A consumer brand wants a robot vacuum cleaner for flats and small houses, made for it under contract and sold at the low end of the market. Its buyers are out all day, often keep pets, and want the floors kept clean meanwhile.

The machine picks up crumbs, grit and hair from hard floors and short carpet, right up to the walls, and wipes hard floors damp in the same run. It need not map the home. It turns back at stairs and touches furniture gently. The owner empties the dust from above with one hand while the machine stays on the floor, and clears hair from the main brush and any free-running wheel without tools. One button or a phone starts it.

Three things are given:
- The brand's certified battery pack: 14.4 V, 2600 mAh, 70 × 37 × 37 mm.
- Its dock: 19 V, 0.6 A, with an infrared beacon. Two sprung contacts press up on the underside, 62 mm apart and 30 mm behind the machine's front.
- Its adapter, with a 5.5 × 2.1 mm plug.

The maker has moulding and stamping presses, assembly lines, a board line, machining, die casting, painting and welding. It buys springs, rubber, extrusions, motors, sintered, headed and die-cut parts nearby.

| Target | Limit |
|---|---|
| Volume | 60,000 a year |
| Factory price, without dock | 55 euros |
| Body across, sweeping bristles excluded | 360 mm |
| Height | 95 mm |
| Mass, empty | 2.6 kg |
| Dust; water | 0.5 l; 0.1 l |
| Dust and water carried | 0.3 kg |
| Suction at the fan | 2000 Pa |
| Normal cleaning | 1.6 h at 22 W |
| Speed | 0.25 m/s |
| Step up onto a higher floor | 15 mm |
| Touch that turns it back | 5 N |
| Safety | IEC 60335-2-2 |

---

**What the floor and the pack allow**

The pack holds 14.4 V × 2.6 Ah = 37 Wh, which lasts 1.7 h at 22 W. At the mass limit the loaded machine weighs 2.9 kg, or 28 N. With a rolling resistance of 0.15 on carpet it needs 4.3 N of push. The hardest load case is the 15 mm step, because it tips the whole body.

**What goes between the wheels**

Two driven wheels on one line, 233 mm apart, and a caster ahead of them let a round body turn on the spot. The dust box can be a drawer at the rear or lift out between the wheels. A drawer doesn't empty from above. With 0.3 kg at 100 mm behind the axle, it also takes 2.94 N × 100/119 = 2.5 N off the caster. The box therefore stands between the wheels, its middle 18.5 mm behind the axle. It is 161 × 97 mm and holds a little over 0.6 l after filter and handle recess. The fan lies behind it and the water tank under the tail. The battery and main board lie in front and balance them.

A scanning turret would clean in straight lanes. The body is 85 mm high, so the limit leaves 10 mm for turret, window and drive, and the price has no room for them. The machine steers by bumper, infrared sensors and wheel encoders, and accepts that it crosses some places twice.

**Wheels that follow a step**

Two skids beside the caster ride up the step and leave it only 4 mm to climb. When it stands on the 15 mm step, the tail sinks by up to 2.5 mm and squeezes the mop cloth flat. Over the axle the body is then at least −2.5 + 17.5 × 146/265 = 7 mm too high. Fixed wheels would hang in the air. Each wheel therefore sits on a gear case that swings about its own motor's axis, 50 mm ahead of the axle, and can drop 21 mm.

A tension spring pulls a 26 mm horn with 10.8 N, which presses the wheel down with 10.8 × 26/50 = 5.6 N. At full drop about 3 N is left. The spring must stay weaker than the wheel's share of the weight, estimated at 8 N, or the body rises and takes the roller off the floor. On carpet, driving adds 2.15 N × 34/50 = 1.5 N.

The motor gives 2.8 mN m. Through 55:1 at about 78% that is 0.12 N m, or 3.5 N at each 68 mm wheel and 7 N in all, against the 4.3 N needed. At an estimated 2.6 kg loaded, a wheel that lifts half the weight over a 15 mm edge needs 13 N × 28 mm = 0.36 N m, against a peak of 0.6 N m. At that peak the last gear's teeth carry 0.6/0.0189 = 32 N. On 4.5 mm of 0.7 module acetal with a form factor of 0.3, this is 34 MPa for a moment. The 13 N wheel hangs 15 mm outside the outer axle bush and loads it with 34 N, or 0.5 MPa on 8 × 8 mm of sintered bronze. The inner bush, only 3 mm long, takes 21 N, or 0.9 MPa.

**Sweeping in from both walls**

The roller is 136 mm long and sits 9.5 mm left of the middle, beside its drive, so its right end lies about 100 mm inside the body's edge. One side brush would serve only one wall. Two brushes with 75 mm reach sweep 340 mm, wider than the body, and their tips pass the roller's ends. Each motor gives 1.4 mN m × 43 × 0.7 = 0.04 N m, or 0.5 N at the tips, at 130 rpm.

The roller has two bristle strips that reach 1 mm below the floor line and two flaps that reach 0.5 mm. A spur stage and toothed belt, 5.7:1, give it 0.034 N m at 1,200 rpm, which is 1.7 N at its surface. A soft scraper closes the mouth's rear edge. The guard snaps off by two finger tabs and the roller lifts out. The caster's axle also snaps in, so its wheel pulls out by hand.

**Air, and a box that lifts freely**

Air rises from the roller through a 76 × 12 mm inlet into the box, then passes a mesh, foam and pleated filter and a short duct. Behind the filter the fan gets clean air. It is a bought 20 W blower rated at 2000 Pa. A film flap falls over the inlet when it stops.

A latch would need a second movement of the hand, so two pairs of magnets in centring cones hold the box. The sloping inlet gasket presses with 5 kPa × 740 mm² = 3.7 N, of which 2.6 N lifts the box. The magnets lie 1 mm apart for a pull estimated at 9 N. That holds the gasket shut, and the handle should still free the box without raising the machine.

**Wiping without a pump**

The price rules out a pump. Three felt wicks feed the cloth from a flat tank under the tail. Its 164 cm² × 9.3 mm, less the front ramp and the tape seats, leaves about 0.13 l.

**Stairs and chair legs**

Three infrared sensors look down, one at the front and one ahead of each wheel. Driving forward with the caster trailing, one of them crosses an edge at least 21 mm before the first wheel. At 0.3 m/s that is 70 ms.

The bumper slides 3 mm on two sleeves. Each of its two sprung arms pushes with 0.72 N × 50/36 = 1 N. After about 1 mm, at some 3 N in all, a paddle clears its optical gate.

**Tools for sixty thousand**

This volume pays for injection moulds, and most mouldings are ABS. Shells are 2.5 mm thick and inner parts mostly 2 mm. Most walls, ribs and bosses have 0.6° or 1° of draft, and bosses are cored. Gears, roller bearings and bumper sleeves are acetal, which runs dry or lightly greased. Caster and brush hubs are nylon. The dust box is smoked polycarbonate, so that its filling shows. Five gear trains share one pinion, and six idlers are alike. Wheels and gearbox covers fit both sides.

Roller core, flaps and scraper are extruded, gaskets die-cut, charging pads stamped. Motors, blower, belt, bushes, magnets, switches and screws are bought.

**Leads that are hard to cross**

Most leads to the sides and rear run ahead of the box well and through hooked troughs on the wheel housings, clear of springs and air. Each wheel's lead has slack at the pivot. Plugs of 2.0 mm pitch serve motors and sensors, 2.5 mm power switch and charging inputs, 1.5 mm the wheel-drop switches, so 19 V cannot reach a sensor. A 4 A fuse and a rocker switch guard the pack's rail.

**Building and opening it**

Pads, sensors, switch and caster go into the chassis first. Wheel units, side-brush gearboxes, roller tray, fan, duct and main board follow from above. The top shell is screwed on from below, its two leads are plugged in through the open front, and the bumper closes that front. Battery, roller, guard, brushes and tank go in from below, and the dust box drops in last.

**Check against the brief**

- Volume: not shown. Press and line hours must be worked out.
- Price: not costed. Steering without a map, passive wicks, shared gears and stock motors serve it.
- Across: met, 321 mm wide and 325 mm long over the bumper strip, under 360 mm.
- Height: met, 85 of 95 mm with the lid shut.
- Mass: met by estimate, 2.3 of 2.6 kg.
- Dust and water: met, about 0.6 l and 0.13 l against 0.5 and 0.1.
- Carried load: met for drive torque, 0.36 N m on the step against a peak of 0.6 N m. The drag of the wet cloth is to be tested.
- Suction: not shown. The blower's rating just equals 2000 Pa and needs proof on a low pack. The mouth sees less.
- Run time: 1.7 h at 22 W with a new pack, if measurement confirms that draw. The margin on 1.6 h is only 6%, so an aged pack falls short, which the brand must rule on. Full suction draws 35 W and lasts about 1.1 h.
- Speed: met, 85 rpm gives 0.3 m/s, against 0.25.
- Step: to be tested. The torque is there, but friction alone would need 28/19 = 1.5, beyond rubber, so the tyre's lugs must hook the edge or be deepened.
- Touch: met straight ahead, about 3 of 5 N. Slanting blows are to be tested.
- Stairs, one-handed emptying and IEC 60335-2-2: to be tested. Braking must fit into 21 mm, backing keep to crossed ground, and one hand free the hasp.
- Hair: roller and caster wheel come out without tools. The side brushes need a screwdriver.
- Dock, pack and adapter: met. The pads lie 62 mm apart and 30 mm from the front, and the bay and socket fit. The brand must confirm the beacon's 38 kHz.
- Start: top button. The main board's supply allows for a radio, but radio and app must still be designed.
- Pick-up: to be tested. The cloth needs a lift, or it wets carpet.

Some points stay open. A narrow bar 15 mm high can catch the side-brush hubs, the roller guard, which hangs to 9 mm, or the tank's front edge at 10.5 mm. They need ramps if the brand counts such bars. On carpet the wheel springs sit only some 1 N under the wheel load, which must be weighed to match them. A dropped wheel presses on the side-brush tuft beneath it, so that brush must stop then. Fan and button share one plug type, and only the button's short lead keeps them apart, so the button needs another.

design.py (build123d, millimetres) builds the pieces and their assembly, and ends with product, the parts list, where each made piece names the folder of its shop programs. Its other words: bodies: what moves as one, the first standing still; joins: how the copies of a body hold; joints: a tree, each at 0 in the pose drawn; stops: copies that meet at the end of a range; couples: gears, screws, belts and cables; followers: pushed along until they touch; rolls: how it runs on the floor; springs: their two ends; cables: drawn only; order: each copy with the way it comes from, and how far; show: about six seconds of the product at work; along: threaded on before the wire is fixed; bends: pressed aside as the other moves; limbs: a latch, tab or flap that bends as part of its piece; yearly: how many are made in a year; spec: the ratings, loads, sizes and flows of such a product; drives: what moves each axis; tools: tool points with their payload. Part 1 of 5:

FILE: design.py
"""Robot vacuum cleaner, 320 mm: x to the right, y to the front, z up from the floor. The lid stands open."""
import math

from build123d import *


SIDES = (-1, 1)  # left, right
WALL, SKIN, THIN = 2.0, 2.5, 1.8  # inner mouldings, outer shells, covers and the dust box
DRAFT, RIB_DRAFT = 1.0, 0.6
PLAY, SNAP_PLAY = 0.2, 0.15  # between mouldings that move, and behind a barb
LEAD_IN = 0.4

# Thread-forming screws: thread, head, head height, pilot hole, clearance hole, boss
BIG = dict(d=2.9, head=5.5, high=2.4, pilot=2.3, clear=3.2, boss=6.4)
SMALL = dict(d=2.2, head=4.2, high=1.8, pilot=1.7, clear=2.5, boss=4.8)
TINY = dict(d=1.6, head=3, high=1.3, pilot=1.3)

# Body
BODY_R, HEIGHT = 160, 85
SKIRT_Z, SHOULDER_Z, RING_Z, DECK_Z = 18, 66, 74, 81
RING_R, SLOPE_R, DISC_R = 152, 148.5, 141
SKIRT_FLARE = 0.5
DECK_UNDER = DECK_Z - SKIN
GAP_SLANT, SKIRT_END_Y, BUMPER_END_Y = 0.5, -2, 5  # the slanted gap behind the bumper, at the rim
SEAM_R, SEAM_W, SEAM_DEPTH, WINDOW_R = 133, 0.8, 1, 137.5
LEDGE_Z = 71.2  # the shell runs on under the bumper at this height
NOTCH_TOP_W, NOTCH_FLOOR_W = 26, 12.5  # finger notch under the lid's rear edge
DECK_SEAM_X, DECK_SEAM_W, DECK_SEAM_DEPTH = 58.5, 0.5, 0.25  # two fine seams from the box well to the panel
SLIT_X, SLIT_W = 87, 1.2  # and from them a slit along the panel's edge, across each hinge
LABEL_W, LABEL_L, LABEL_T, LABEL_Y = 91, 21, 0.2, -120.5
GRILLE_COUNT, GRILLE_PITCH, GRILLE_W, GRILLE_Z = 17, 5, 2.4, (33, 53)  # exhaust

# Lid, panel, strip and button
PANEL_Y, LID_GAP = 60, 0.5
LID_UNDER = HEIGHT - SKIN
LID_PIVOT, LID_OPEN = (71, 79.5), 90
LID_PIPS = [(106, -60), (101, -58), (126, 9), (122, 12), (119, 8)]
LID_REAR_PIP, LID_REST_X, LID_REST_W = (36, -117), (87, 117), 1.5
LID_SCOOP_Y, LID_SCOOP_R, LID_SCOOP_DEPTH = -113, 55, 0.6  # a shallow hollow under the finger lip
HINGE_X, HINGE_W, HINGE_R, HINGE_FOOT = 70, 11, (13, 19), 24
HINGE_GROOVE, HINGE_SLOT_W, HINGE_SLOT_Y = (178, 271), 12.4, (45.5, 79)
HINGE_PIN_D, HINGE_PIN_L = 2.5, 20
# An O-ring in each side of a hinge arm rubs on a cheek under the deck, 13 from the pin: the four hold the lid with about 300 N mm
RING_BORE, RING_CORD, RING_SET, RING_AT = 2.5, 1.5, 1.25, (HINGE_R[0], 282)
CHEEK_Y, CHEEK_Z = (54, 77.5), 64.2
STRIP_W, CHANNEL_W, CHANNEL_Z = 34, 39, 83.2
BUTTON_Y, BUTTON_D, BUTTON_TRAVEL, BUTTON_PLAY = 114.5, 16, 0.3, 0.4
PANEL_SCREWS, PANEL_SEAT_Z = [(40, 65.5), (83, 65.5), (64, 104)], 77.5

# Box well, dust box, cover and handle
BOX_Y, WELL_W, WELL_L, WELL_R, WELL_DRAFT = -18.5, 165, 101, 10, 2.5
WELL_NOTCH_X, WELL_NOTCH_L, WELL_NOTCH_Z = (-88, 90), 55, 62.5
BOX_W, BOX_L, BOX_R, BOX_RIM_Z, COVER_UNDER = 161, 97, 8, 78, 79
BOX_SLOPE = 18  # the box's lower front follows z = y + BOX_SLOPE, over the roller
COVER_LIP = 6
RECESS_W, RECESS_Y, RECESS_R, RECESS_Z = 115, (-49, 8.5), (20, 4), 74
RECESS_RIM_R, RECESS_FLOOR_R, PATCH_X, PATCH = 0.8, 1.5, 64.5, (8, 9.5)
HANDLE_W, HANDLE_BAR, HANDLE_Y, HANDLE_R, HANDLE_T = 111, 9, (-45.5, -15), 18, 6
HANDLE_Z, HANDLE_PIN_L, HANDLE_PIN_X = RECESS_Z + HANDLE_T / 2 + 0.5, 12, 63.5
MAGNET_Y, MAGNET_D, MAGNET_T, DIMPLE_D = -4.5, 5, 2, 14
KNUCKLE_X, KNUCKLE_Z, KNUCKLE_D, KNUCKLE_MID, KNUCKLE_SPAN = 84.5, 78, 5.6, 24, 52
COVER_OPEN, HASP_BEND = 272, 7  # the open cover lies against the box
HASP_X, HASP_T, HASP_W, HASP_WINDOW, HASP_Z, CATCH_Z, CATCH_RAMP = 81.8, 1, 40, 26, 63.2, 66, 0.6
HASP_LIP = 4  # its end flares out for a fingertip
# Two cones centre the box from 3 mm off, and the magnets in them hold it down on its gaskets
SEAT_MAGNET_AT, SEAT_MAGNET_Z, SEAT_MAGNET_D, SEAT_MAGNET_T, SEAT_CONE = (55, -12), 21.5, 6, 3, 35
BOX_MAGNET_SUNK = 0.8  # the magnets are N35; those of the box lie sunk, so that its handle frees it without lifting the robot

# Air path
PORT_W, PORT_H, GASKET_BAND, GASKET_T, GASKET_SET = 76, 12, 4, 3, 2.1  # soft foam: 5 kPa at this squeeze
OUTLET_Z = 60
FLAP_H, FLAP_T, FLAP_SHIFT, FLAP_ROOT = 17.5, 0.075, 2.2, 3
FILTER_W, FILTER_H, FILTER_T, FILTER_WALL = 83, 54, 9, 1.2
FOAM_T, MESH_T = 1.5, 0.5
FILTER_GUIDE_H, FILTER_RAIL_W, FILTER_KEY_H, FILTER_EAR_L, FILTER_NOTCH = 48, 2.6, 5, 9, (16, 5)
FAN_Y, FAN_Z, FAN_INLET_D, IMPELLER_D = -108, (34, 50), 26, 52
FAN_EAR_R, FAN_EAR_ANGLES, FAN_EAR_T = 44, (5, 180, 235), 1.5
GROMMET_HOLE, GROMMET_BORE, GROMMET_D, GROMMET_FLANGE, GROMMET_SET = 8, 5, 12, 1.8, 1.5
DUCT_Z, DUCT_SCREW = OUTLET_Z - PORT_H / 2 - WALL, (42, -88)

# Chassis
FLOOR_Z, FLOOR_TOP, FLOOR_R, RIM_R, RIM_Z = 15, 17.5, 151, 156.5, 27
SHELL_SCREWS, TOWER_Z, COLLAR_H = [(128, -47), (62, -120)], 66, 2.5
PACK_Y, PACK_L, CELL_D = 88.3, 70, 18.5  # four 18650 cells, two by two
BAY_W, BAY_L, BAY_Z, DOOR_SCREW_X, DOOR_EAR_W = 73.4, 39.8, 56, 43.5, 10
PACK_PLAY, PACK_FOAM_T, PACK_FOAM_L, PACK_FOAM_AT = 0.4, 3, 16, (23.5, 10.5)
PLUG_WINDOW = (28, 30)  # in the bay's roof: a finger passes on each side of the battery's plug
FAN_LEAD_FORKS, FORK_GAP, TINE_T, TINE_W = [(-92, -78, 45), (-64, -96, 70)], 3.6, 1.6, 4  # x, y and turn of each
SKID_X, SKID_T, SKID_Y, SKID_Z = 19, 2.4, (118, 124, 130, 151), 4
PAD_AT, PAD_W, PAD_L, PAD_T, PAD_BEND, PAD_LEG_W, PAD_LEG_H = (31, 135), 15, 12, 0.38, 0.4, 4, 6
CLIFFS = [(0, 147.3, 0), (-139, 20, 90), (139, 20, 90)]
CLIFF_W, CLIFF_L, CLIFF_CUP_X, CLIFF_SCREW_X, CLIFF_Z, CLIFF_FLANGE = 7.2, 7, 4.6, 11.5, 24, 1.2
BAFFLE_T = 2 * CLIFF_CUP_X - CLIFF_W - PLAY
SWITCH_AT, SWITCH_Z, SWITCH_CUT = (-139.5, -24), 19.5, (13.5, 8.5)
JACK_AT, BRACKET_T = (151.5, -19, 36), 2.5

# Bumper
BUMPER_Y, BUMPER_R_IN, BUMPER_TRAVEL = 3, 149.5, 3
BUMPER_SWAY = 0.9  # to each side, at the end of its stroke
SLEEVE_AT, SLEEVE_D, SLEEVE_FLANGE, TAB_Z, TAB_W = (28, 120), 6, 8.5, 58, 14
LUG_Y, LUG_PLAY = (8, 20), 0.3  # a lug at each end runs under the shell's ledge
FENDER_Z, FENDER_T, FENDER_ARC = (24, 32), 1.5, 140
LEVER_AT, LEVER_ANGLE, LEVER_Z, LEVER_H, LEVER_T, LEVER_PIN_D = (52, 136), -20, 42, 7.6, 2.6, 5
NOSE_U, NOSE_R, SPRING_U, GATE_UV, PADDLE_Z, PADDLE_LAP = 36, 1.3, 50, (33, -8.5), 63, 0.8
LEVER_SPRING = dict(wire=0.4, outer=5, active_coils=8, free_length=13.5, fitted_length=11, ends="closed")

# Gears, moulded in acetal
FINE, COARSE, SHIFT, BACKLASH = 0.5, 0.7, 0.3, 0.12
PINION_N, IDLER_N, FINAL_N = 12, 42, 54
STAGE = FINE * (PINION_N + IDLER_N) / 2
FINAL_STAGE = COARSE * (PINION_N + FINAL_N) / 2
STEP_RATIO, FINAL_RATIO = IDLER_N / PINION_N, FINAL_N / PINION_N
FACE, LAYER, FIRST_LAYER, PIN_D = 3, 3.5, 0.5, 2
PIN_SEAT_D = PIN_D - 0.02
BUSH_WALL, SHORT_BUSH_L, BUSH_PRESS = 1.5, 3, 0.08  # sintered bushes, each pressed to a shoulder
GEAR_H = 2 * LAYER

# Motors
CAN_D, CAN_L, CAN_SCREW = 24.4, 30.8, dict(d=3, pitch=0.5, head=5.6, high=2.4, clear=3.2)  # 370 size
PANCAKE_D, PANCAKE_L, PANCAKE_SCREW = 32, 19.5, dict(d=2, pitch=0.4, head=4, high=1.6, clear=2.3)  # 500 size
MOTOR_SHAFT_D, MOTOR_BOSS_D, MOTOR_SCREW_R, MOTOR_TAG_R, MOTOR_TAG_L = 2, 6.4, 8.5, 9, 3.5

# Drive wheels
WHEEL_D, WHEEL_W, WHEEL_X, WHEEL_RIM_D, TREAD_LUGS, WHEEL_DROP = 68, 17, 116.5, 59, 22, 25
TYRE_STRETCH, BEAD_W, BEAD_H = 1.2, 1.6, 0.7
AXLE_Z, ARM_L = WHEEL_D / 2, 2 * STAGE + FINAL_STAGE
ARM_X, ARM_DEPTH, ARM_NOSE_R, ARM_END_R, ARM_TUBE_D, ARM_TUBE_L = 104.2, 13, 15, 22.5, 28.6, 25
ARM_SCREWS = [(-8.5, 0), (20, 12.2), (20, -12.2)]
TRUNNION_D, AXLE_D, AXLE_HEX, BUSH_D, BUSH_L = 7, 8, 6.5, 12, 8
HUB_Z = (-2.6, ARM_X - WHEEL_X + WALL / 2)
THRUST_BOSS, THRUST_RIB_R, THRUST_RIB_X, THRUST_RIB_ANGLES = (12, 0.6), 16.2, 126.1, (135, 270)  # the arm floats 0.5 between the housing's walls
HORN_STOP_Y = ARM_L - 12.8  # the slot's end, where the wheel has dropped by 21
HORN_R, HORN_PEG_D, WHEEL_SPRING_X, ANCHOR, ANCHOR_X = 26, 4.2, 101.2, (-17, 64), (96.2, 105.4)
PEG_ROOT_D, PEG_CORE_D, PEG_HEAD_D, PEG_HEAD_Z = 5.6, 2.4, 7.4, (0.9, 2.3)
HOOD_X, HOOD_Y, HOOD_STEP_X = (86.4, 128.6), (-38, 68), 104.5
HOOD_SCREWS, HOOD_SEAT_Z = [(97, -42.2), (132.8, -6), (122, 72.2)], 25
# Cable ways on a housing: a trough with two hooks across its nose, and forks over its arch (y, top)
TROUGH_X, TROUGH_Y, TROUGH_Z, TROUGH_HOOKS_X = (88.6, 116), (59.6, 66), 59, (101, 112)
ARCH_FORK_X, ARCH_FORK_GAP, ARCH_FORKS = 120, 5, [(42, 64), (13, DECK_UNDER - 0.7), (-13, DECK_UNDER - 0.7)]
# Lever microswitch 13 x 6: the middle between its holes, their pitch, its thickness; the lever's hinge, length, and slope when free and at its end stop.
# It stands behind the horn, which presses the lever to 5.8 from the holes at full drop. It switches at 6.7 +- 0.5, after 19 of the wheel's 21 mm.
DROP_SWITCH_AT, DROP_PITCH, DROP_T = (91.3, 30.2, 63.9), 6.5, 5.8
DROP_HINGE, DROP_REACH, DROP_FREE, DROP_END = (-5.4, 5.3), 12.8, 16, 0
ENCODER_D, ENCODER_GAP = 23, 1.4
# Close-wound, with 3.5 N of initial tension. It presses a dropped wheel down, but the robot's weight keeps the arm on its upper stop
WHEEL_SPRING = dict(wire=0.8, outer=6.5, active_coils=52, free_length=55, ends="hooks")

# Caster
CASTER_Y, CASTER_D, CASTER_W, CASTER_TRAIL, CASTER_AXLE_D, CASTER_AXLE_L = 126, 18, 13, 7, 3, 18
FORK_D, FORK_Z, FORK_LEG_T = 27, (19.5, 22), 2.4
AXLE_THROAT, AXLE_SLIT = 1.4, (1, 7)  # the axle snaps into the fork's slit legs, so that the wheel pulls out for cleaning
CASTER_WELL_D, STEM_D, STEM_TOP, CASTER_BOSS_Z = 29.6, 4, 42, 39

# Side brushes
BRUSH_AT, BRUSH_R, BRUSH_ANGLES, BRUSH_ARMS = (95, 85), 75, {-1: 127.5, 1: 93.5}, 3
BRUSH_HUB_D, BRUSH_HUB_Z, BRUSH_HEX, BRUSH_ARM_R, BRUSH_DROOP = 24, (6, 14.4), 5.5, 27, 12
TUFT_ROOT, TUFT_W, TUFT_T, TUFT_STRANDS = (19, 6.3), (2.8, 13.5), 1.2, 11
SIDE_TURN, SIDE_Z, SIDE_DEPTH, SIDE_R, SIDE_SHAFT_D, SIDE_STUB_D = -30, 32.9, 11.5, 13.8, 7, 4
SIDE_EARS, SIDE_SCREWS = [(10, 20), (10, -20), (58.5, 0)], [(1.5 * STAGE, 13.5), (1.5 * STAGE, -13.5)]

# Roller, tray and belt drive
ROLLER_X, ROLLER_Y, ROLLER_Z, ROLLER_D, ROLLER_L, ROLLER_TURN = -9.5, 38, 19, 39, 136, 45
BRISTLE_R = 20  # the bristles reach 1 past the floor, the flaps 0.5
CORE_D, CORE_BORE, JOURNAL_D, END_FLANGE_T, FELT_T = 18, 7, 6, 1.5, 1
KEEPER_BORE, KEEPER_CORD, KEEPER_Z = 5, 1, 6  # an O-ring in a groove of each journal keeps the bearing on
CHAMBER_R, TRAY_Z, TRAY_END_T, BLOCK_W = 21, 11, 2.5, 12
CHAMBER_X = tuple(ROLLER_X + s * (ROLLER_L / 2 + END_FLANGE_T + FELT_T) for s in SIDES)
TRAY_SCREWS, TRAY_BOSS_Z = [(x, ROLLER_Y + s * 27) for x in (-60, 47) for s in SIDES], 25.3
INLET_SHIFT = 2  # the inlet's middle, up the slope from where it is nearest the roller
GUARD_X, GUARD_L, GUARD_Z, GUARD_CLIP_Y, GUARD_LEDGE_Z, GUARD_BARB = (-87, 69), 68, 9, 26, 24, 0.8
GUARD_CLIPS = [(-46, -1), (26, -1), (-38, 1), (18, 1)]  # x, and rear or front: the pairs differ, so the guard fits one way only
GUARD_TABS_X, GUARD_TAB_W, GUARD_TAB_L = (-28, 8), 18, 7
MOUTH_L, MOUTH_W, SCRAPER_TIP = CHAMBER_X[1] - CHAMBER_X[0] - 1, ROLLER_D + 0.5, (4.5, 0.2)
BELT_PITCH, BELT_W, BELT_TEETH, SMALL_PULLEY_N, LARGE_PULLEY_N, BELT_CENTRES = 2, 6, 55, 16, 26, 33.85  # GT2 belt, 110 long
DRIVE_X, DRIVE_DEPTH, BELT_ANGLE, DRIVE_MOTOR_ANGLE, BELT_Z = 72.5, 11.2, 68, -23.5, 7.4
DRIVE_SCREWS = [(-14.5, 5), (20, -3), (42, 28)]  # from the roller's axis; the first two go into the tray

# Water tank
TANK_R, TANK_Y, TANK_X, TANK_Z, TANK_WALL = 146, -52, 110, 2.5, 1.6
TANK_RAMP = (12, 8)  # its front rides up onto sills
TANK_CLIP_Y, FILLER_AT, FILLER_D, DRIP_PITCH, DRIP_Y = -74, (80, -85), 14, 50, -100
CLOTH_T, WICK_D, WICK_L, WICK_HOLE = 3, 5, 5, 4.2
TAPE_L, TAPE_W, TAPE_T, FRONT_TAPE_AT, REAR_TAPE_R, REAR_TAPE_ANGLE = 60, 12, 2.5, (52, -75), 131, 22  # hook and loop together, sunk flush

# Boards
PCB_T, SMALL_PCB_T = 1.6, 1.2
MAIN_W, MAIN_Y, MAIN_Z, MAIN_SCREWS = 118, (37, 112), 64, [(32, 44), (32, 103)]
BUZZER_AT, BUZZER_H = (-47, 74.5), 4  # under the main board
SENSOR_R, SENSOR_ARC, SENSOR_Z, SENSOR_SCREW_R, SENSOR_SCREW_ANGLES = (129, 147), 130, 66.9, 133, (42, 78, 102, 138)
# Infrared receivers and lamps stand on their leads and look out level over the bumper; the outermost lamps light a wall alongside
EYE_R, EYE_Z, EYE_SILL_Z, EYE_ANGLES, LAMP_ANGLES = 139.3, 75.4, 73.2, (36, 63, 90, 117, 144), (29, 47, 76.5, 103.5, 133, 151)
BUTTON_PCB, BUTTON_PCB_Z, BUTTON_SCREW_Y = (18, 36), 73.9, 13.5
# JST series, top entry: pitch, the socket's length beyond its end pins, its width and height, height with the plug in, amperes a contact
JST = {"PH": dict(pitch=2, ends=3.9, wide=4.5, high=6, mated=8, amps=2),
       "EH": dict(pitch=2.5, ends=5, wide=3.8, high=6, mated=8.1, amps=3),
       "ZH": dict(pitch=1.5, ends=3, wide=3.5, high=4.5, mated=5.6, amps=1)}
WIRE_ARCH = 11.3  # the wires from every plug level out this far from their board
# Sockets on the main board: reference, ways, x, y, turn. The battery's is underneath, and is reached from its bay.
SOCKETS = {"battery": ("J1", 5, 0, PACK_Y, 0), "switch": ("J2", 4, -43, 42, 0), "pads": ("J3", 2, -24, 107, 0), "jack": ("J4", 2, 43, 42, 0),
           "left wheel": ("J5", 5, -54, 59, 90), "right wheel": ("J6", 5, 54, 59, 90), "left brush": ("J7", 2, -54, 83, 90), "right brush": ("J8", 2, 54, 83, 90),
           "roller": ("J9", 2, 18, 42, 0), "fan": ("J10", 4, -18, 42, 0), "left cliff": ("J11", 3, -54, 72, 90), "right cliff": ("J12", 3, 54, 72, 90),
           "front cliff": ("J13", 3, -15, 107, 0), "sensors": ("J14", 9, 46.5, 107, 0), "button": ("J15", 4, 18, 107, 0),
           "left drop": ("J16", 2, -54, 48.5, 90), "right drop": ("J17", 2, 54, 48.5, 90)}
# Sockets under the top shell's two boards, which are reached from the front while the bumper is off
SHELL_SOCKETS = {"sensor board": ("J1", 9, 0, SENSOR_SCREW_R, 0), "button board": ("J1", 4, 0, BUTTON_Y + 7.3, 0)}
ALL_SOCKETS, HANGING_Z = {**SOCKETS, **SHELL_SOCKETS}, {"battery": MAIN_Z, "sensor board": SENSOR_Z, "button board": BUTTON_PCB_Z}
# Motors and sensors take PH, the power switch and the charging inputs EH, the drop switches ZH, so that unlike leads cannot be swapped
SERIES = {**dict.fromkeys(ALL_SOCKETS, "PH"), "switch": "EH", "pads": "EH", "jack": "EH", "left drop": "ZH", "right drop": "ZH"}
CONNECTORS = {(2, "PH"): "Two-way", (3, "PH"): "Three-way", (4, "PH"): "Four-way", (5, "PH"): "Five-way", (9, "PH"): "Nine-way",
              (2, "EH"): "Two-way EH", (4, "EH"): "Four-way EH", (2, "ZH"): "Two-way ZH"}
# Wire pads of the small boards, each in its board's frame
WIRE_D = 1
ENCODER_PADS = [(9.6, 0), (9.2, 2.6), (9.2, -2.6), (8, 5), (8, -5)]
CLIFF_PADS = [(-16.6, y) for y in (2.4, 0, -2.4)]


# Outlines and features that the pieces share

def polar(r, angle, centre=(0, 0)):
    return centre[0] + r * math.cos(math.radians(angle)), centre[1] + r * math.sin(math.radians(angle))


def lean(height, angle=DRAFT):
    return height * math.tan(math.radians(angle))


def both(*points):
    """Each point and its mirror image, left first."""
    return [(s * x, y) for x, y in points for s in SIDES]


def disc(d, *centres):
    with BuildSketch() as shape:
        with Locations(*(centres or [(0, 0)])):
            Circle(d / 2)
    return shape.sketch


def slab(width, length, *centres, r=0):
    with BuildSketch() as shape:
        with Locations(*(centres or [(0, 0)])):
            RectangleRounded(width, length, r) if r else Rectangle(width, length)
    return shape.sketch


def span(x0, x1, y0, y1, r=0):
    return slab(abs(x1 - x0), abs(y1 - y0), ((x0 + x1) / 2, (y0 + y1) / 2), r=r)


def outline(*points, r=0):
    turn = sum(a[0] * b[1] - a[1] * b[0] for a, b in zip(points, points[1:] + points[:1]))
    with BuildSketch() as shape:
        Polygon(*(points if turn > 0 else points[::-1]), align=None)
        if r:
            fillet(shape.vertices(), r)
    return shape.sketch


def hexagon(flats):
    with BuildSketch() as shape:
        RegularPolygon(flats / 2, 6, major_radius=False)
    return shape.sketch


def wrap(*circles):
    """The outline of a band laid round circles (x, y, r), given anticlockwise."""
    ways = [math.degrees(math.atan2(b[1] - a[1], b[0] - a[0]) - math.acos((a[2] - b[2]) / math.dist(a[:2], b[:2]))) for a, b in zip(circles, circles[1:] + circles[:1])]
    with BuildSketch() as shape:
        with BuildLine():
            for k, (x, y, r) in enumerate(circles):
                sweep, (*centre, next_r) = (ways[k] - ways[k - 1]) % 360, circles[(k + 1) % len(circles)]
                ThreePointArc(*[polar(r, ways[k - 1] + sweep * part, (x, y)) for part in (0, 0.5, 1)])
                Line(polar(r, ways[k], (x, y)), polar(next_r, ways[k], centre))
        make_face()
    return shape.sketch


def sector(r0, r1, a0, a1):
    with BuildSketch() as shape:
        with BuildLine():
            ThreePointArc(polar(r1, a0), polar(r1, (a0 + a1) / 2), polar(r1, a1))
            Line(polar(r1, a1), polar(r0, a1))
            ThreePointArc(polar(r0, a1), polar(r0, (a0 + a1) / 2), polar(r0, a0))
            Line(polar(r0, a0), polar(r1, a0))
        make_face()
    return shape.sketch


def prism(sketch, z0, z1, draft=0, plane=Plane.XY):
    """The sketch carried from z0 to z1; with draft its sides lean in toward z1."""
    way, solids = Vector(0, 0, z1 - z0), []
    for face in sketch.faces():
        solid = Solid.extrude(face.moved(Pos(0, 0, z0)), way)
        if draft:
            sides = [f for f in solid.faces() if f.bounding_box().size.Z > way.length / 2]
            solid = solid.draft(sides, Plane((0, 0, z0), z_dir=way), draft)
        solids.append(solid.moved(plane.location))
    return solids[0] if len(solids) == 1 else Compound(solids)


def pad(sketch, z0, z1, draft=0, plane=Plane.XY):
    add(prism(sketch, z0, z1, draft, plane).solids())


def pocket(sketch, z0, z1, draft=0, plane=Plane.XY):
    add(prism(sketch, z0, z1, draft, plane).solids(), mode=Mode.SUBTRACT)


def turned(*points, start=0, arc=360):
    """A section of points (r, z), revolved about z."""
    return Solid.revolve(Plane.XZ * outline(*points).face(), arc, Axis.Z).rotate(Axis.Z, start)


def bore(d, z0, z1, *centres, lead=LEAD_IN, draft=0, plane=Plane.XY):
    """Round holes from z0 to z1, with a lead-in at z0."""
    tool = turned((0, z0), (d / 2 + lead, z0), (d / 2, z0 + math.copysign(lead, z1 - z0)), (d / 2 - lean(abs(z1 - z0) - lead, draft), z1), (0, z1))
    add([tool.moved(plane.location * Pos(*at)) for at in centres or [(0, 0)]], mode=Mode.SUBTRACT)


def waisted_bore(d, z0, z1, *centres, lead=LEAD_IN):
    """A bearing bore that both halves of the mould form: d at its middle, with draft to both ends."""
    half = abs(z1 - z0) / 2
    for end in (z0, z1):
        bore(d + 2 * lean(half - lead, RIB_DRAFT), end, (z0 + z1) / 2, *centres, lead=lead, draft=RIB_DRAFT)


def pilots(screw, z0, z1, *centres, lead=LEAD_IN, plane=Plane.XY):
    """Cored holes that screws enter at z0."""
    bore(screw["pilot"] + 0.1, z0, z1, *centres, lead=lead, draft=RIB_DRAFT, plane=plane)


def bosses(screw, z0, z1, *centres, floor=None):
    """Screw bosses from z0 to z1, cored back to their root or to floor."""
    pad(disc(screw["boss"] + 2 * lean(abs(z1 - z0), RIB_DRAFT), *centres), z0, z1, RIB_DRAFT)
    pilots(screw, z1, z0 if floor is None else floor, *centres)


def spigot(d, z0, z1, lead=LEAD_IN, draft=0):
    """A round pin or journal from z0 to z1, chamfered at z1."""
    tip = d / 2 - lean(abs(z1 - z0) - lead, draft)
    return turned((0, z0), (d / 2, z0), (tip, z1 - math.copysign(lead, z1 - z0)), (tip - lead, z1), (0, z1))


def gear_outline(module, teeth):
    """Involute teeth, 20 degrees. A pinion is shifted out and has a tooth on +x; a wheel is shifted in, gives the backlash and has a gap there."""
    shift = SHIFT if teeth == PINION_N else -SHIFT
    pitch_r, pressure = module * teeth / 2, math.radians(20)
    base, tip, root = pitch_r * math.cos(pressure), pitch_r + module * (1 + shift), pitch_r - module * (1.25 - shift)
    involute = lambda r: math.tan(math.acos(min(base / r, 1))) - math.acos(min(base / r, 1))
    half = lambda r: math.degrees((module * (math.pi / 2 + 2 * shift * math.tan(pressure)) - BACKLASH * (teeth != PINION_N)) / (2 * pitch_r) + involute(pitch_r) - involute(r))
    foot, step, edges = max(base, root), 360 / teeth, []
    for k in range(teeth):
        a = step * (k if teeth == PINION_N else k + 0.5)
        rise, fall = ([Vector(polar(r, a + s * half(r))) for r in (root, foot, (foot + tip) / 2, tip)] for s in SIDES)
        for flank in (rise, fall):
            edges.append(Edge.make_three_point_arc(*flank[1:]))
            if foot > root:
                edges.append(Edge.make_line(*flank[:2]))
        edges += [Edge.make_line(rise[3], fall[3]), Edge.make_line(fall[0], polar(root, a + step - half(root)))]
    return Face(Wire(edges))


def pulley_r(teeth):
    return teeth * BELT_PITCH / (2 * math.pi)


def pulley_outline(teeth):
    """GT2 grooves, the first on +x."""
    with BuildSketch() as shape:
        Circle(pulley_r(teeth) - 0.254)
        with PolarLocations(pulley_r(teeth) - 0.254, teeth):
            Polygon((0.3, -0.8), (0.3, 0.8), (-0.45, 0.52), (-0.78, 0.24), (-0.78, -0.24), (-0.45, -0.52), align=None, mode=Mode.SUBTRACT)
    return shape.sketch


# Where the units lie

def arm_frame(s):
    """Wheel gearbox: origin on the motor's axis inside its wall, x toward the axle, z away from the motor."""
    return Plane((s * ARM_X, ARM_L, AXLE_Z), x_dir=(0, -1, 0), z_dir=(-s, 0, 0)).location


def side_frame(s):
    """Side brush gearbox, likewise; its z points down."""
    way = SIDE_TURN if s > 0 else 180 - SIDE_TURN
    return Plane((*polar(-3 * STAGE, way, (s * BRUSH_AT[0], BRUSH_AT[1])), SIDE_Z), x_dir=polar(1, way), z_dir=(0, 0, -1)).location


def lever_point(s, u, v):
    """A point u along a bumper arm and v outward from it."""
    x, y = polar(v, LEVER_ANGLE + 90, polar(u, LEVER_ANGLE, LEVER_AT))
    return s * x, y


def spot(place, *point):
    """A point of a placed piece, in the product's frame."""
    return tuple(round(v, 3) for v in (place * Pos(*point)).position)


def box_wall_y(z):
    """The outside of the dust box's rear wall."""
    return BOX_Y - BOX_L / 2 + lean(BOX_RIM_Z - z)


SLOPE_DISTANCE = (ROLLER_Y - ROLLER_Z + BOX_SLOPE) / math.sqrt(2)  # from the roller's axis to the box's sloping wall
INLET = Plane((0, ROLLER_Y, ROLLER_Z), x_dir=(1, 0, 0), z_dir=(0, -1, 1)).location * Pos(0, INLET_SHIFT, SLOPE_DISTANCE)
OUTLET = Pos(0, box_wall_y(OUTLET_Z), OUTLET_Z) * Rot(DRAFT - 90, 0, 0)  # both: on the box's outside, z into the box
DRIVE = Plane.YZ.offset(DRIVE_X).location * Pos(ROLLER_Y, ROLLER_Z)  # roller drive: origin on the roller's axis, z to the right
DRIVE_GEAR_AT = polar(BELT_CENTRES, BELT_ANGLE)
DRIVE_MOTOR_AT = polar(STAGE, DRIVE_MOTOR_ANGLE, DRIVE_GEAR_AT)
FAN_EARS = [polar(FAN_EAR_R, a) for a in FAN_EAR_ANGLES]
FAN_POSTS = [(x, y + FAN_Y) for x, y in FAN_EARS]
SENSOR_SCREWS = [polar(SENSOR_SCREW_R, a) for a in SENSOR_SCREW_ANGLES]
BUTTON_SCREWS = [(0, BUTTON_Y + s * BUTTON_SCREW_Y) for s in SIDES]
DOOR_SCREWS = both((DOOR_SCREW_X, PACK_Y))
TANK_CLIP_X = TANK_X + 2.2


# Top shell, lid and trim

def ahead(rim_y):
    """All that lies ahead of the slanted line that meets the rim at rim_y."""
    far, near = BODY_R + 20, BODY_R - 40
    return outline(*[(x, rim_y + GAP_SLANT * (BODY_R - abs(x))) for x in (-far, -near, near, far)], (far, far), (-far, far))


SHELL_OUTSIDE = [(0, DECK_Z), (DISC_R, DECK_Z), (SLOPE_R, RING_Z), (RING_R, RING_Z), (BODY_R, SHOULDER_Z), (BODY_R + SKIRT_FLARE, SKIRT_Z)]
SHELL_INSIDE = [(0, DECK_UNDER), (DISC_R - 1, DECK_UNDER), (SLOPE_R - 1, RING_Z - SKIN), (RING_R - 1, RING_Z - SKIN), (BODY_R - SKIN, SHOULDER_Z - 1), (BODY_R + SKIRT_FLARE - SKIN, SKIRT_Z)]
# The seat of the infrared window, and the ledge under the bumper
SEAT_OUTSIDE = [(SEAM_R + 1, DECK_Z), (WINDOW_R, DECK_Z), (WINDOW_R, DECK_Z - WALL), (DISC_R - 0.8, DECK_Z - WALL), (SLOPE_R - 2.1, RING_Z - 0.9), (SLOPE_R - 2.1, LEDGE_Z), (RING_R - 1.7, LEDGE_Z), (RING_R + 1.5, LEDGE_Z - 3.2)]
SEAT_INSIDE = [(SEAM_R + 1, DECK_UNDER), (WINDOW_R - WALL, DECK_UNDER), (WINDOW_R - WALL, DECK_Z - 2 * WALL), (DISC_R - 1.6, DECK_Z - 2 * WALL), (SLOPE_R - 4.1, RING_Z - 1.8), (SLOPE_R - 4.1, LEDGE_Z - WALL), (RING_R - 2.5, LEDGE_Z - WALL), (RING_R, LEDGE_Z - 4.6)]


def well_outline(grow=0):
    return slab(WELL_W + 2 * grow, WELL_L + 2 * grow, (0, BOX_Y), r=WELL_R + grow)


def well_notches(grow=0):
    return span(WELL_NOTCH_X[0] - grow, WELL_NOTCH_X[1] + grow, BOX_Y - WELL_NOTCH_L / 2 - grow, BOX_Y + WELL_NOTCH_L / 2 + grow, r=1.5 + grow)


def under_slope(lift=0, reach=100):
    """What lies below the dust box's sloping front, up to the box's front edge."""
    front = BOX_Y + WELL_L / 2 + 4
    return prism(outline((-BOX_SLOPE - lift, 0), (front, 0), (front, front + BOX_SLOPE + lift)), -reach, reach, plane=Plane.YZ)


def finger_notch(grow=0):
    floor, rise = RING_Z + 0.2 - grow, (NOTCH_TOP_W - NOTCH_FLOOR_W) / 2 + 1 + grow
    half = NOTCH_FLOOR_W / 2 + 0.4 * grow
    trough = prism(outline((-half, floor), (half, floor), (half + rise, floor + rise), (-half - rise, floor + rise)), DISC_R - 6, RING_R - 2, plane=Plane.XZ)
    return trough & prism(span(-30, 30, -BODY_R, -DISC_R + 1 + grow), DECK_Z + 2, floor - 1, 3)


def hinge_slots():
    return prism(slab(HINGE_SLOT_W, HINGE_SLOT_Y[1] - HINGE_SLOT_Y[0], *both((HINGE_X, sum(HINGE_SLOT_Y) / 2)), r=1.5), DECK_Z, CHEEK_Z, RIB_DRAFT).solids()


def eye_windows():
    """An opening behind the window for each receiver and lamp; the wall between two keeps a lamp's light from its neighbour."""
    return [prism(sector(WINDOW_R + 0.1, SLOPE_R - 1.9, a - half, a + half), DECK_Z, EYE_SILL_Z, RIB_DRAFT) for angles, half in ((EYE_ANGLES, 3.5), (LAMP_ANGLES, 2)) for a in angles]


def make_top_shell():
    with BuildPart() as shell:
        add(turned(*SHELL_OUTSIDE, *SHELL_INSIDE[::-1]))
        add(finger_notch(WALL) & turned((0, SHOULDER_Z), *[(r, z - 1) for r, z in SHELL_OUTSIDE[:4]], (RING_R, SHOULDER_Z)))
        add(finger_notch(), mode=Mode.SUBTRACT)
        # front half: the skirt gives way to the bumper, the slope to the window
        pocket(ahead(BUMPER_END_Y) - disc(2 * WINDOW_R - 2), DECK_Z + 1, LEDGE_Z - 1, RIB_DRAFT)
        pocket(ahead(SKIRT_END_Y - 0.2) - disc(2 * SLOPE_R + 1.4), RING_Z + 1, SKIRT_Z - 1, RIB_DRAFT)
        add((turned(*SEAT_OUTSIDE, *SEAT_INSIDE[::-1], arc=180) & prism(ahead(BUMPER_END_Y - 2.5), DECK_Z + 1, SHOULDER_Z - 1, RIB_DRAFT)).solids())
        step = turned((WINDOW_R - 1, DECK_Z - 1), (WINDOW_R - 1, DECK_Z - 3), (DISC_R - 1.2, DECK_Z - 3), (SLOPE_R - 3, RING_Z - 1.4), (SLOPE_R - 3, LEDGE_Z - 1),
                      (SLOPE_R + 0.6, LEDGE_Z - 1), (SLOPE_R + 0.6, RING_Z - 1), (SLOPE_R - 0.4, RING_Z - 1), (DISC_R - 0.4, DECK_Z - 1), arc=180)  # closes the seat's two ends
        add((step & prism(ahead(BUMPER_END_Y - 2.3) - ahead(BUMPER_END_Y - 0.15), LEDGE_Z - 2, DECK_Z)).solids())
        seam = (ahead(SKIRT_END_Y) - disc(2 * SEAM_R)) - (ahead(SKIRT_END_Y + SEAM_W) - disc(2 * (SEAM_R + SEAM_W)))
        seam &= span(-SLOPE_R, SLOPE_R, 0, PANEL_Y + 1)
        add((prism(seam, RING_Z - 2, DECK_Z + 1) - turned((0, SHOULDER_Z), *[(r, z - SEAM_DEPTH) for r, z in SHELL_OUTSIDE[:4]], (RING_R, SHOULDER_Z))).solids(), mode=Mode.SUBTRACT)
        add(eye_windows(), mode=Mode.SUBTRACT)
        for s in SIDES:
            pocket(span(s * DECK_SEAM_X, s * (DECK_SEAM_X + DECK_SEAM_W), BOX_Y, PANEL_Y), DECK_Z, DECK_Z - DECK_SEAM_DEPTH)
            pocket(span(s * DECK_SEAM_X, s * SLIT_X, PANEL_Y - SLIT_W, PANEL_Y), DECK_Z, DECK_Z - SEAM_DEPTH)
        # box well, open toward the roller and the fan duct
        add(prism(well_outline(WALL), DECK_UNDER + 1, FLOOR_TOP + 0.3, WELL_DRAFT) - under_slope(1))
        pad(well_notches(WALL), DECK_UNDER + 1, WELL_NOTCH_Z - WALL, DRAFT)
        pocket(well_outline(), DECK_Z, FLOOR_Z, WELL_DRAFT)
        pocket(well_notches(), DECK_Z, WELL_NOTCH_Z, DRAFT)
        pocket(slab(PORT_W + 2 * GASKET_BAND + 4, 12, (0, BOX_Y - WELL_L / 2)), FLOOR_Z, OUTLET_Z + PORT_H / 2 + GASKET_BAND + 1, DRAFT)
        # lid hinges: a slot for each arm and a cradle for its pin
        hinges = both((HINGE_X, LID_PIVOT[0]))
        pad(slab(HINGE_PIN_L + 4, 6, *hinges, r=1), DECK_UNDER, DECK_UNDER - 2)
        for x, _ in hinges:  # ribbed cheeks that the friction rings rub on
            half = HINGE_SLOT_W / 2 + WALL
            pad(span(x - half, x + half, *CHEEK_Y), DECK_UNDER, CHEEK_Z, RIB_DRAFT)
            ribs = prism(outline((x - half - 4, DECK_UNDER), (x - half + 0.5, CHEEK_Z), (x + half - 0.5, CHEEK_Z), (x + half + 4, DECK_UNDER)), 0, -BODY_R, plane=Plane.XZ)
            for y in (CHEEK_Y[0] + 4, CHEEK_Y[1] - 2):
                add(ribs & prism(slab(30, 1.5, (x, y)), DECK_UNDER, CHEEK_Z, RIB_DRAFT))
            pocket(slab(HINGE_SLOT_W + 2 * LEAD_IN, HINGE_SLOT_Y[1] - HINGE_SLOT_Y[0] + 2 * LEAD_IN, (x, sum(HINGE_SLOT_Y) / 2), r=1.5 + LEAD_IN), DECK_Z, DECK_Z - 1, 30)
        add(hinge_slots(), mode=Mode.SUBTRACT)
        cradle = wrap((*LID_PIVOT, HINGE_PIN_D / 2 + 0.03), (LID_PIVOT[0], DECK_Z + 2, HINGE_PIN_D / 2 + 0.1))
        for x, _ in hinges:
            pocket(cradle, x - HINGE_PIN_L / 2 - PLAY, x + HINGE_PIN_L / 2 + PLAY, plane=Plane.YZ)
        # seats of the front panel, and the button's way to its switch
        pad(disc(SMALL["boss"] + 4.6, *both(*PANEL_SCREWS)), DECK_UNDER, PANEL_SEAT_Z - WALL)
        pocket(disc(SMALL["boss"] + 0.7, *both(*PANEL_SCREWS)), DECK_Z, PANEL_SEAT_Z, 2)
        pocket(disc(SMALL["clear"], *both(*PANEL_SCREWS)), DECK_Z, PANEL_SEAT_Z - WALL)
        pocket(disc(BUTTON_D + 3, (0, BUTTON_Y)), DECK_Z, DECK_UNDER)
        # bosses for the chassis, the bumper's sleeves and the boards
        bosses(BIG, DECK_UNDER, TOWER_Z, *both(*SHELL_SCREWS))
        bosses({**BIG, "boss": SLEEVE_FLANGE}, DECK_UNDER, TAB_Z + SKIN + 0.3, *both(SLEEVE_AT))
        bosses(SMALL, DECK_UNDER, SENSOR_Z + PCB_T, *SENSOR_SCREWS)
        bosses(SMALL, DECK_UNDER, BUTTON_PCB_Z + PCB_T, *BUTTON_SCREWS, floor=DECK_Z)
        # exhaust grille and the way to the charging socket
        slots = slab(GRILLE_W, GRILLE_Z[1] - GRILLE_Z[0], *[((k - GRILLE_COUNT // 2) * GRILLE_PITCH, sum(GRILLE_Z) / 2) for k in range(GRILLE_COUNT)], r=1)
        pocket(slots, BODY_R + 2, BODY_R - 12, plane=Plane.XZ)
        pocket(disc(11, JACK_AT[1:]), BODY_R + 2, BODY_R - 8, plane=Plane.YZ)
    return shell.part


def make_window():
    with BuildPart() as window:
        inside = [(r + 0.1, z) for r, z in SEAT_OUTSIDE[1:6]]
        add(turned(*inside, (SLOPE_R, LEDGE_Z), (SLOPE_R, RING_Z), (DISC_R, DECK_Z), arc=180))
        add(prism(ahead(BUMPER_END_Y + 0.3), LEDGE_Z - 1, DECK_Z + 1, RIB_DRAFT), mode=Mode.INTERSECT)
    return window.part


def top_disc():
    """Lid and front panel are cut from one disc with a bevelled edge."""
    return turned((0, LID_UNDER), (DISC_R - 0.8, LID_UNDER), (DISC_R, CHANNEL_Z), (DISC_R, HEIGHT - 0.8), (DISC_R - 1.6, HEIGHT), (0, HEIGHT))


def make_front_panel():
    front = span(-BODY_R, BODY_R, PANEL_Y, BODY_R)
    with BuildPart() as panel:
        add(top_disc())
        pad(disc(2 * DISC_R - 1.6), LID_UNDER, DECK_Z)
        add(prism(front, DECK_Z, HEIGHT, DRAFT), mode=Mode.INTERSECT)
        hollow = (disc(2 * DISC_R - 5) & span(-BODY_R, BODY_R, PANEL_Y + 1.6, BODY_R)) - slab(CHANNEL_W + 2 * WALL, 2 * BODY_R)
        pocket(hollow, DECK_Z, LID_UNDER)
        half = CHANNEL_W / 2
        pocket(outline((-half, HEIGHT), (-half + 1.5, CHANNEL_Z), (half - 1.5, CHANNEL_Z), (half, HEIGHT)), -PANEL_Y + 1, -BODY_R, plane=Plane.XZ)
        pocket(disc(BUTTON_D + 3, (0, BUTTON_Y)), HEIGHT, DECK_Z)
        # ribs that hold the hinge pins down, and bosses
        ribs = both(*[(HINGE_X + s * (HINGE_PIN_L / 2 - 2), LID_PIVOT[0]) for s in SIDES])
        pad(slab(1.5, HINGE_PIN_D - 0.2, *ribs), LID_UNDER, LID_PIVOT[1] + HINGE_PIN_D / 2 + 0.05)
        bosses(SMALL, LID_UNDER, PANEL_SEAT_Z, *both(*PANEL_SCREWS), floor=LID_UNDER + 0.4)
    return panel.part


def make_centre_strip():
    with BuildPart() as strip:
        pad(wrap((0, PANEL_Y, STRIP_W / 2), (0, BODY_R, STRIP_W / 2)) & disc(2 * DISC_R), CHANNEL_Z, HEIGHT)
        chamfer(strip.faces().sort_by(Axis.Z)[-1].edges(), 0.5)
        pad(sector(STRIP_W / 2 - 1.5, STRIP_W / 2, 182, 358).moved(Pos(0, PANEL_Y)), CHANNEL_Z, DECK_Z)
        pocket(disc(BUTTON_D + 0.3, (0, BUTTON_Y)), HEIGHT, CHANNEL_Z)
    return strip.part


def make_button():
    """Origin on its top. It stands on the switch, with play between its flange and the strip."""
    r, flange, tip = BUTTON_D / 2, CHANNEL_Z - BUTTON_PLAY - HEIGHT, BUTTON_PCB_Z + PCB_T + 5 - HEIGHT
    with BuildPart() as button:
        add(turned((0, 0), (r - 0.4, 0), (r, -0.4), (r, flange), (r + 1.3, flange), (r + 1.3, flange - 1.2), (r - 1.3, flange - 1.2), (r - 1.3, -1.5), (1.7, -1.5), (1.5, tip), (0, tip)))
    return button.part


def make_lid():
    """Drawn shut."""
    edge = PANEL_Y - LID_GAP
    with BuildPart() as lid:
        add(top_disc())
        pocket(outline((edge, HEIGHT + 1), (edge, HEIGHT - 0.8), (edge - 1.3, LID_UNDER), (edge - 1.3, LID_UNDER - 1), (BODY_R, LID_UNDER - 1), (BODY_R, HEIGHT + 1)), -BODY_R, BODY_R, plane=Plane.YZ)
        pocket(disc(STRIP_W + 1.6, (0, PANEL_Y)), HEIGHT, LID_UNDER)
        with BuildSketch(Plane.XY.offset(HEIGHT - 1)):  # finger lip
            with Locations((0, -DISC_R + 5)):
                Ellipse(NOTCH_TOP_W / 2 + 2, 4.2)
        with BuildSketch(Plane.XY.offset(HEIGHT + 1)):
            with Locations((0, -DISC_R + 3.5)):
                Ellipse(NOTCH_FLOOR_W / 2, 1.6)
        loft()
        pocket(disc(2 * LID_SCOOP_R, (0, LID_SCOOP_Y - LID_SCOOP_R)), LID_UNDER, LID_UNDER + LID_SCOOP_DEPTH, 75)
        pad(disc(2.4, *both(*LID_PIPS)), LID_UNDER, DECK_Z, 8)
        pad(disc(2.4, *both(LID_REAR_PIP)), LID_UNDER, DECK_Z + LABEL_T + PLAY, 8)
        for s in SIDES:  # rests along the hinged edge
            pad(span(s * LID_REST_X[0], s * LID_REST_X[1], edge - 1.4 - LID_REST_W, edge - 1.4), LID_UNDER, DECK_Z + PLAY, 8)
        feet = both((HINGE_X, LID_PIVOT[0] - (HINGE_FOOT + HINGE_R[0]) / 2))
        pocket(slab(HINGE_W + PLAY, HINGE_FOOT - HINGE_R[0] + 0.8, *feet), LID_UNDER, LID_UNDER + 0.5)
    return lid.part


RING_WALL = HINGE_SLOT_W / 2 - lean(DECK_Z - LID_PIVOT[1] + polar(*RING_AT)[0], RIB_DRAFT)  # from the arm's middle to the cheek, with the lid open

def make_hinge_arm():
    """A gooseneck with three ribs: origin on the pivot, z along the pin, x to the front when the lid is shut."""
    inner, outer = HINGE_R
    top = LID_UNDER + 0.5 - LID_PIVOT[1]
    neck = (sector(inner, outer, 150, RING_AT[1]) & span(-30, 30, -30, top)) + span(-HINGE_FOOT, -inner - 1, top - 2.4, top)
    neck += span(LID_PIVOT[1] - DECK_Z, 2.7, -inner - 1, 0) + disc(5.6)
    with BuildPart() as arm:
        for s in SIDES:
            pad(neck, 0, s * HINGE_W / 2, RIB_DRAFT)
            pad(disc(RING_BORE + 2 * RING_CORD + 2.4, polar(*RING_AT)), 0, s * (HINGE_W / 2 + 0.25), RIB_DRAFT)
        for s in SIDES:
            add(turned((inner + WALL, s * 1.3), (inner + WALL, s * 3.3), (outer + 0.5, s * 3.9), (outer + 0.5, s * 0.7), start=HINGE_GROOVE[0], arc=HINGE_GROOVE[1] - HINGE_GROOVE[0]), mode=Mode.SUBTRACT)
        for s in SIDES:
            seat = RING_WALL - RING_SET  # the pocket grips the friction ring by its rim
            pocket(disc(RING_BORE + 2 * RING_CORD - 0.1, polar(*RING_AT)), s * HINGE_W, s * seat)
            pocket(disc(RING_BORE, polar(*RING_AT)), s * seat, 0, DRAFT)
            bore(HINGE_PIN_D - 0.02, s * HINGE_W / 2, 0, lead=0.3)
    return arm.part


def make_label():
    with BuildPart() as label:
        pad(slab(LABEL_W, LABEL_L, r=2), 0, LABEL_T)
    return label.part


# Bumper

BUMPER_OUTSIDE = [(BUMPER_R_IN, RING_Z), *SHELL_OUTSIDE[3:]]
BUMPER_INSIDE = [(BUMPER_R_IN, RING_Z - SKIN), *SHELL_INSIDE[3:]]


def skirt_r(z):
    return BODY_R + SKIRT_FLARE * (SHOULDER_Z - z) / (SHOULDER_Z - SKIRT_Z)


def tab_top():
    """The tabs' top, seen from the side: it rises toward the wall."""
    return [(y, TAB_Z + SKIN + lean(y - SLEEVE_AT[1] + BUMPER_Y - 2, RIB_DRAFT)) for y in (-40, BODY_R + 5)]


def lug_top():
    """The lugs' top, seen from the side: it rises toward the front."""
    return [(y, SEAT_INSIDE[-1][1] - LUG_PLAY - lean(LUG_Y[1] - y, RIB_DRAFT)) for y in (-40, LUG_Y[1])]


def make_bumper():
    """Origin at the middle of its arc."""
    x, y = SLEEVE_AT[0], SLEEVE_AT[1] - BUMPER_Y
    room = turned((0, SKIRT_Z), (skirt_r(SKIRT_Z) - 1, SKIRT_Z), (BODY_R - 1, SHOULDER_Z), (0, SHOULDER_Z))
    with BuildPart() as bumper:
        add(turned(*BUMPER_OUTSIDE, *BUMPER_INSIDE[::-1], start=-5, arc=190))
        add(prism(ahead(BUMPER_END_Y - BUMPER_Y - 2.8), SKIRT_Z, RING_Z, 2.5), mode=Mode.INTERSECT)
        for s in SIDES:  # tabs with V slots, which centre it at rest and let a glancing blow push it back and aside
            tab = prism(wrap((s * x, y + 2 - SLEEVE_D / 2, TAB_W / 2), (s * x, BODY_R, TAB_W / 2)), TAB_Z, TAB_Z + 2 * SKIN)
            add(tab & room & prism(outline(*tab_top(), (BODY_R, 0), (0, 0)), -BODY_R, BODY_R, plane=Plane.YZ))
            corners = [(s * x, y + PLAY), *[(s * x - way * BUMPER_SWAY, y + BUMPER_TRAVEL - PLAY) for way in SIDES]]
            pocket(wrap(*[(*at, SLEEVE_D / 2 + PLAY) for at in corners]), TAB_Z, TAB_Z + 2 * SKIN)
        under = lug_top()[1][1] - THIN
        for s in SIDES:  # lugs hold its ends down, so that a low blow slides it and doesn't cock it on its tabs
            lug = prism(span(s * (BUMPER_R_IN - 1), s * BODY_R, *LUG_Y) & disc(2 * BODY_R - 2), under, RING_Z)
            add(lug & prism(outline(*lug_top(), (LUG_Y[1], 0), (0, 0)), -BODY_R, BODY_R, plane=Plane.YZ))
    return bumper.part


def make_bumper_strip():
    low, high = FENDER_Z
    with BuildPart() as strip:
        add(turned((skirt_r(low), low), (skirt_r(low) + FENDER_T, low + 1), (skirt_r(high) + FENDER_T, high - 1), (skirt_r(high), high), start=90 - FENDER_ARC / 2, arc=FENDER_ARC))
    return strip.part


def make_bumper_sleeve():
    """Origin on the flange's top."""
    with BuildPart() as sleeve:
        pad(disc(SLEEVE_FLANGE), 0, -1.5)
        add(spigot(SLEEVE_D, 0, WALL + PLAY + SKIN + 0.3))
        bore(BIG["clear"], -1.5, 6, lead=0.3)
    return sleeve.part


def nose_v():
    """How far out the nose stands on its arm, to touch the bumper."""
    x, y = lever_point(1, NOSE_U, 0)
    out, reach = polar(1, LEVER_ANGLE + 90), skirt_r(LEVER_Z + LEVER_H / 2) - SKIN - NOSE_R - 0.02
    along = x * out[0] + (y - BUMPER_Y) * out[1]
    return math.sqrt(along ** 2 + reach ** 2 - x ** 2 - (y - BUMPER_Y) ** 2) - along


def make_bumper_arm(s):
    """Origin under the pivot, x along the arm."""
    (gate_u, gate_v), mid = GATE_UV, LEVER_H / 2
    blade = disc(LEVER_PIN_D + 4) + span(0, SPRING_U + 3, -LEVER_T / 2, LEVER_T / 2) + wrap((NOSE_U, 0.5, NOSE_R + 0.3), (NOSE_U, nose_v(), NOSE_R))
    with BuildPart() as arm:
        for end in (0, LEVER_H):
            pad(blade, mid, end, RIB_DRAFT)
        pad(outline(*[(SPRING_U + u, v) for u, v in ((-2, 0), (-2, -3.6), (-1.2, -4.6), (1.2, -4.6), (2, -3.6), (2, 0))]), mid - 0.6, mid + 0.6)  # spring peg
        pad(span(gate_u - 2.5, gate_u + 2.5, gate_v - 3.1, 0), mid - 1, mid + 1)
        pad(span(gate_u - 0.9, gate_u + 0.9, gate_v - 2.6, gate_v + PADDLE_LAP + 0.15), mid + 1, PADDLE_Z - LEVER_Z, RIB_DRAFT)  # paddle: it leaves the beam at a third of the stroke
        waisted_bore(LEVER_PIN_D + PLAY, 0, LEVER_H)
        if s < 0:
            mirror(about=Plane.YZ, mode=Mode.REPLACE)
    return arm.part


def make_left_bumper_arm():
    return make_bumper_arm(-1)


def make_right_bumper_arm():
    return make_bumper_arm(1)


def coil(spring):
    with BuildPart() as wound:
        pad(disc(spring["outer"]) - disc(spring["outer"] - 2 * spring["wire"]), 0, spring["fitted_length"])
    return wound.part


def make_bumper_spring():
    return coil(LEVER_SPRING)


# Dust box

def box_outline(inset=0):
    return slab(BOX_W - 2 * inset, BOX_L - 2 * inset, (0, BOX_Y), r=max(BOX_R - inset, 1.5))


def port(grow=0):
    return slab(PORT_W + 2 * grow, PORT_H + 2 * grow, r=2 + grow)


def inlet_opening(depth=0):
    """The inlet seen from above, on a face that lies depth under the box's slope."""
    return slab(PORT_W, PORT_H / math.sqrt(2), (0, spot(INLET, 0, 0, -depth)[1]), r=2)


FILTER_FRAME_T = FILTER_WALL + MESH_T + FOAM_T + FILTER_T
# The filter cassette leans with the box's rear wall; origin in the middle of its front, z toward that wall
FILTER = OUTLET * Pos(0, OUTLET_Z - FLOOR_TOP - THIN - FILTER_H / 2 - FILTER_WALL - 0.08, THIN + GASKET_SET + FILTER_FRAME_T) * Rot(180, 0, 0)


def seat_cone(grow, foot):
    """A cone under the dust box, from the height foot; its faces stand out by grow."""
    top, r = SEAT_MAGNET_Z + grow, SEAT_MAGNET_D / 2 + 1.3 + grow * math.tan(math.radians(45 - SEAT_CONE / 2))
    return turned((0, foot), (r + lean(top - foot, SEAT_CONE), foot), (r, top), (0, top))


def make_dust_box():
    floor, side = FLOOR_TOP + THIN, BOX_W / 2
    with BuildPart() as box:
        add(prism(box_outline(), BOX_RIM_Z, FLOOR_TOP, DRAFT) - under_slope())
        add(prism(box_outline(THIN), BOX_RIM_Z, floor, DRAFT) - under_slope(THIN * math.sqrt(2)), mode=Mode.SUBTRACT)
        # inlet, outlet and the guides of the filter cassette
        pocket(inlet_opening(), BOX_SLOPE + 10, BOX_SLOPE + 30)
        pocket(port(), -1, THIN + 0.5, plane=Plane(OUTLET))
        front, half = spot(FILTER, 0, -FILTER_H / 2 - FILTER_WALL, 0)[1] + 0.04, FILTER_W / 2 + FILTER_WALL + PLAY
        for s in SIDES:  # each wraps round the cassette's front, and wedges it onto its seal
            rear, inner, outer = box_wall_y(floor) - 1.2, half - FILTER_RAIL_W, half + 2.6
            guide = [(half, rear), (outer, rear), (outer, front + 2.6), (inner, front + 2.6), (inner, front), (half, front)]
            add(prism(outline(*[(s * x, y) for x, y in guide]), floor, floor + FILTER_GUIDE_H, RIB_DRAFT) & prism(box_outline(0.5), BOX_RIM_Z, FLOOR_TOP, DRAFT))
        # seats of the magnets, which nest on the cones of the chassis
        magnets, seat = both(SEAT_MAGNET_AT), SEAT_MAGNET_Z + PLAY
        with Locations(*magnets):
            add(seat_cone(THIN + PLAY, floor))
            add(seat_cone(PLAY, FLOOR_TOP), mode=Mode.SUBTRACT)
        magnet_top = seat + BOX_MAGNET_SUNK + SEAT_MAGNET_T
        pad(disc(SEAT_MAGNET_D + 3.2, *magnets), seat + THIN, magnet_top + 1.5, DRAFT)
        bore(SEAT_MAGNET_D + 0.1, seat, magnet_top, *magnets, lead=0.3)
        # middle knuckle of the cover's hinge
        knuckle = disc(KNUCKLE_D, (KNUCKLE_X, KNUCKLE_Z)) + span(side - 1, KNUCKLE_X, KNUCKLE_Z - KNUCKLE_D / 2, KNUCKLE_Z)
        add(prism(knuckle, -BOX_Y - KNUCKLE_MID, -BOX_Y + KNUCKLE_MID, plane=Plane.XZ) & knuckle_ends(KNUCKLE_MID / 2))
        for s in SIDES:
            bore(PIN_D + 0.15, -BOX_Y + s * KNUCKLE_MID / 2, -BOX_Y, (KNUCKLE_X, KNUCKLE_Z), lead=0.3, plane=Plane.XZ)
        # catch for the hasp, with a ramp that draws the cover onto its gasket, and a guide on each side of it
        tip, ramp = -HASP_X - 2 * CATCH_RAMP, CATCH_Z + CATCH_RAMP
        barb = outline((-side + 1, CATCH_Z), (tip + CATCH_RAMP, CATCH_Z), (tip, ramp), (tip, ramp + 0.3), (-side + 0.1, CATCH_Z + 5), (-side + 1, CATCH_Z + 5))
        pad(barb, -BOX_Y - HASP_WINDOW / 2 + 1, -BOX_Y + HASP_WINDOW / 2 - 1, plane=Plane.XZ)
        for s in SIDES:
            pad(span(-HASP_X - 1.2, -side + 1, BOX_Y + s * (HASP_W / 2 + 0.5), BOX_Y + s * (KNUCKLE_SPAN / 2 + 0.5)), BOX_RIM_Z, BOX_RIM_Z - WALL)
    return box.part


def knuckle_ends(half):
    """Trims a knuckle to its length, with draft both ways from the pin."""
    plan = span(BOX_W / 2 - 10, BOX_W / 2 + 10, BOX_Y - half, BOX_Y + half)
    return prism(plan, KNUCKLE_Z, KNUCKLE_Z + 5, RIB_DRAFT) + prism(plan, KNUCKLE_Z, KNUCKLE_Z - 5, RIB_DRAFT)


def rear_rounded(width, y0, y1, rear_r, front_r):
    with BuildSketch() as shape:
        add(span(-width / 2, width / 2, y0, y1))
        fillet(shape.vertices().group_by(Axis.Y)[0], rear_r)
        if front_r:
            fillet(shape.vertices().group_by(Axis.Y)[-1], front_r)
    return shape.sketch


def recess_outline(grow=0):
    return rear_rounded(RECESS_W + 2 * grow, RECESS_Y[0] - grow, RECESS_Y[1] + grow, RECESS_R[0] + grow, RECESS_R[1] + grow)
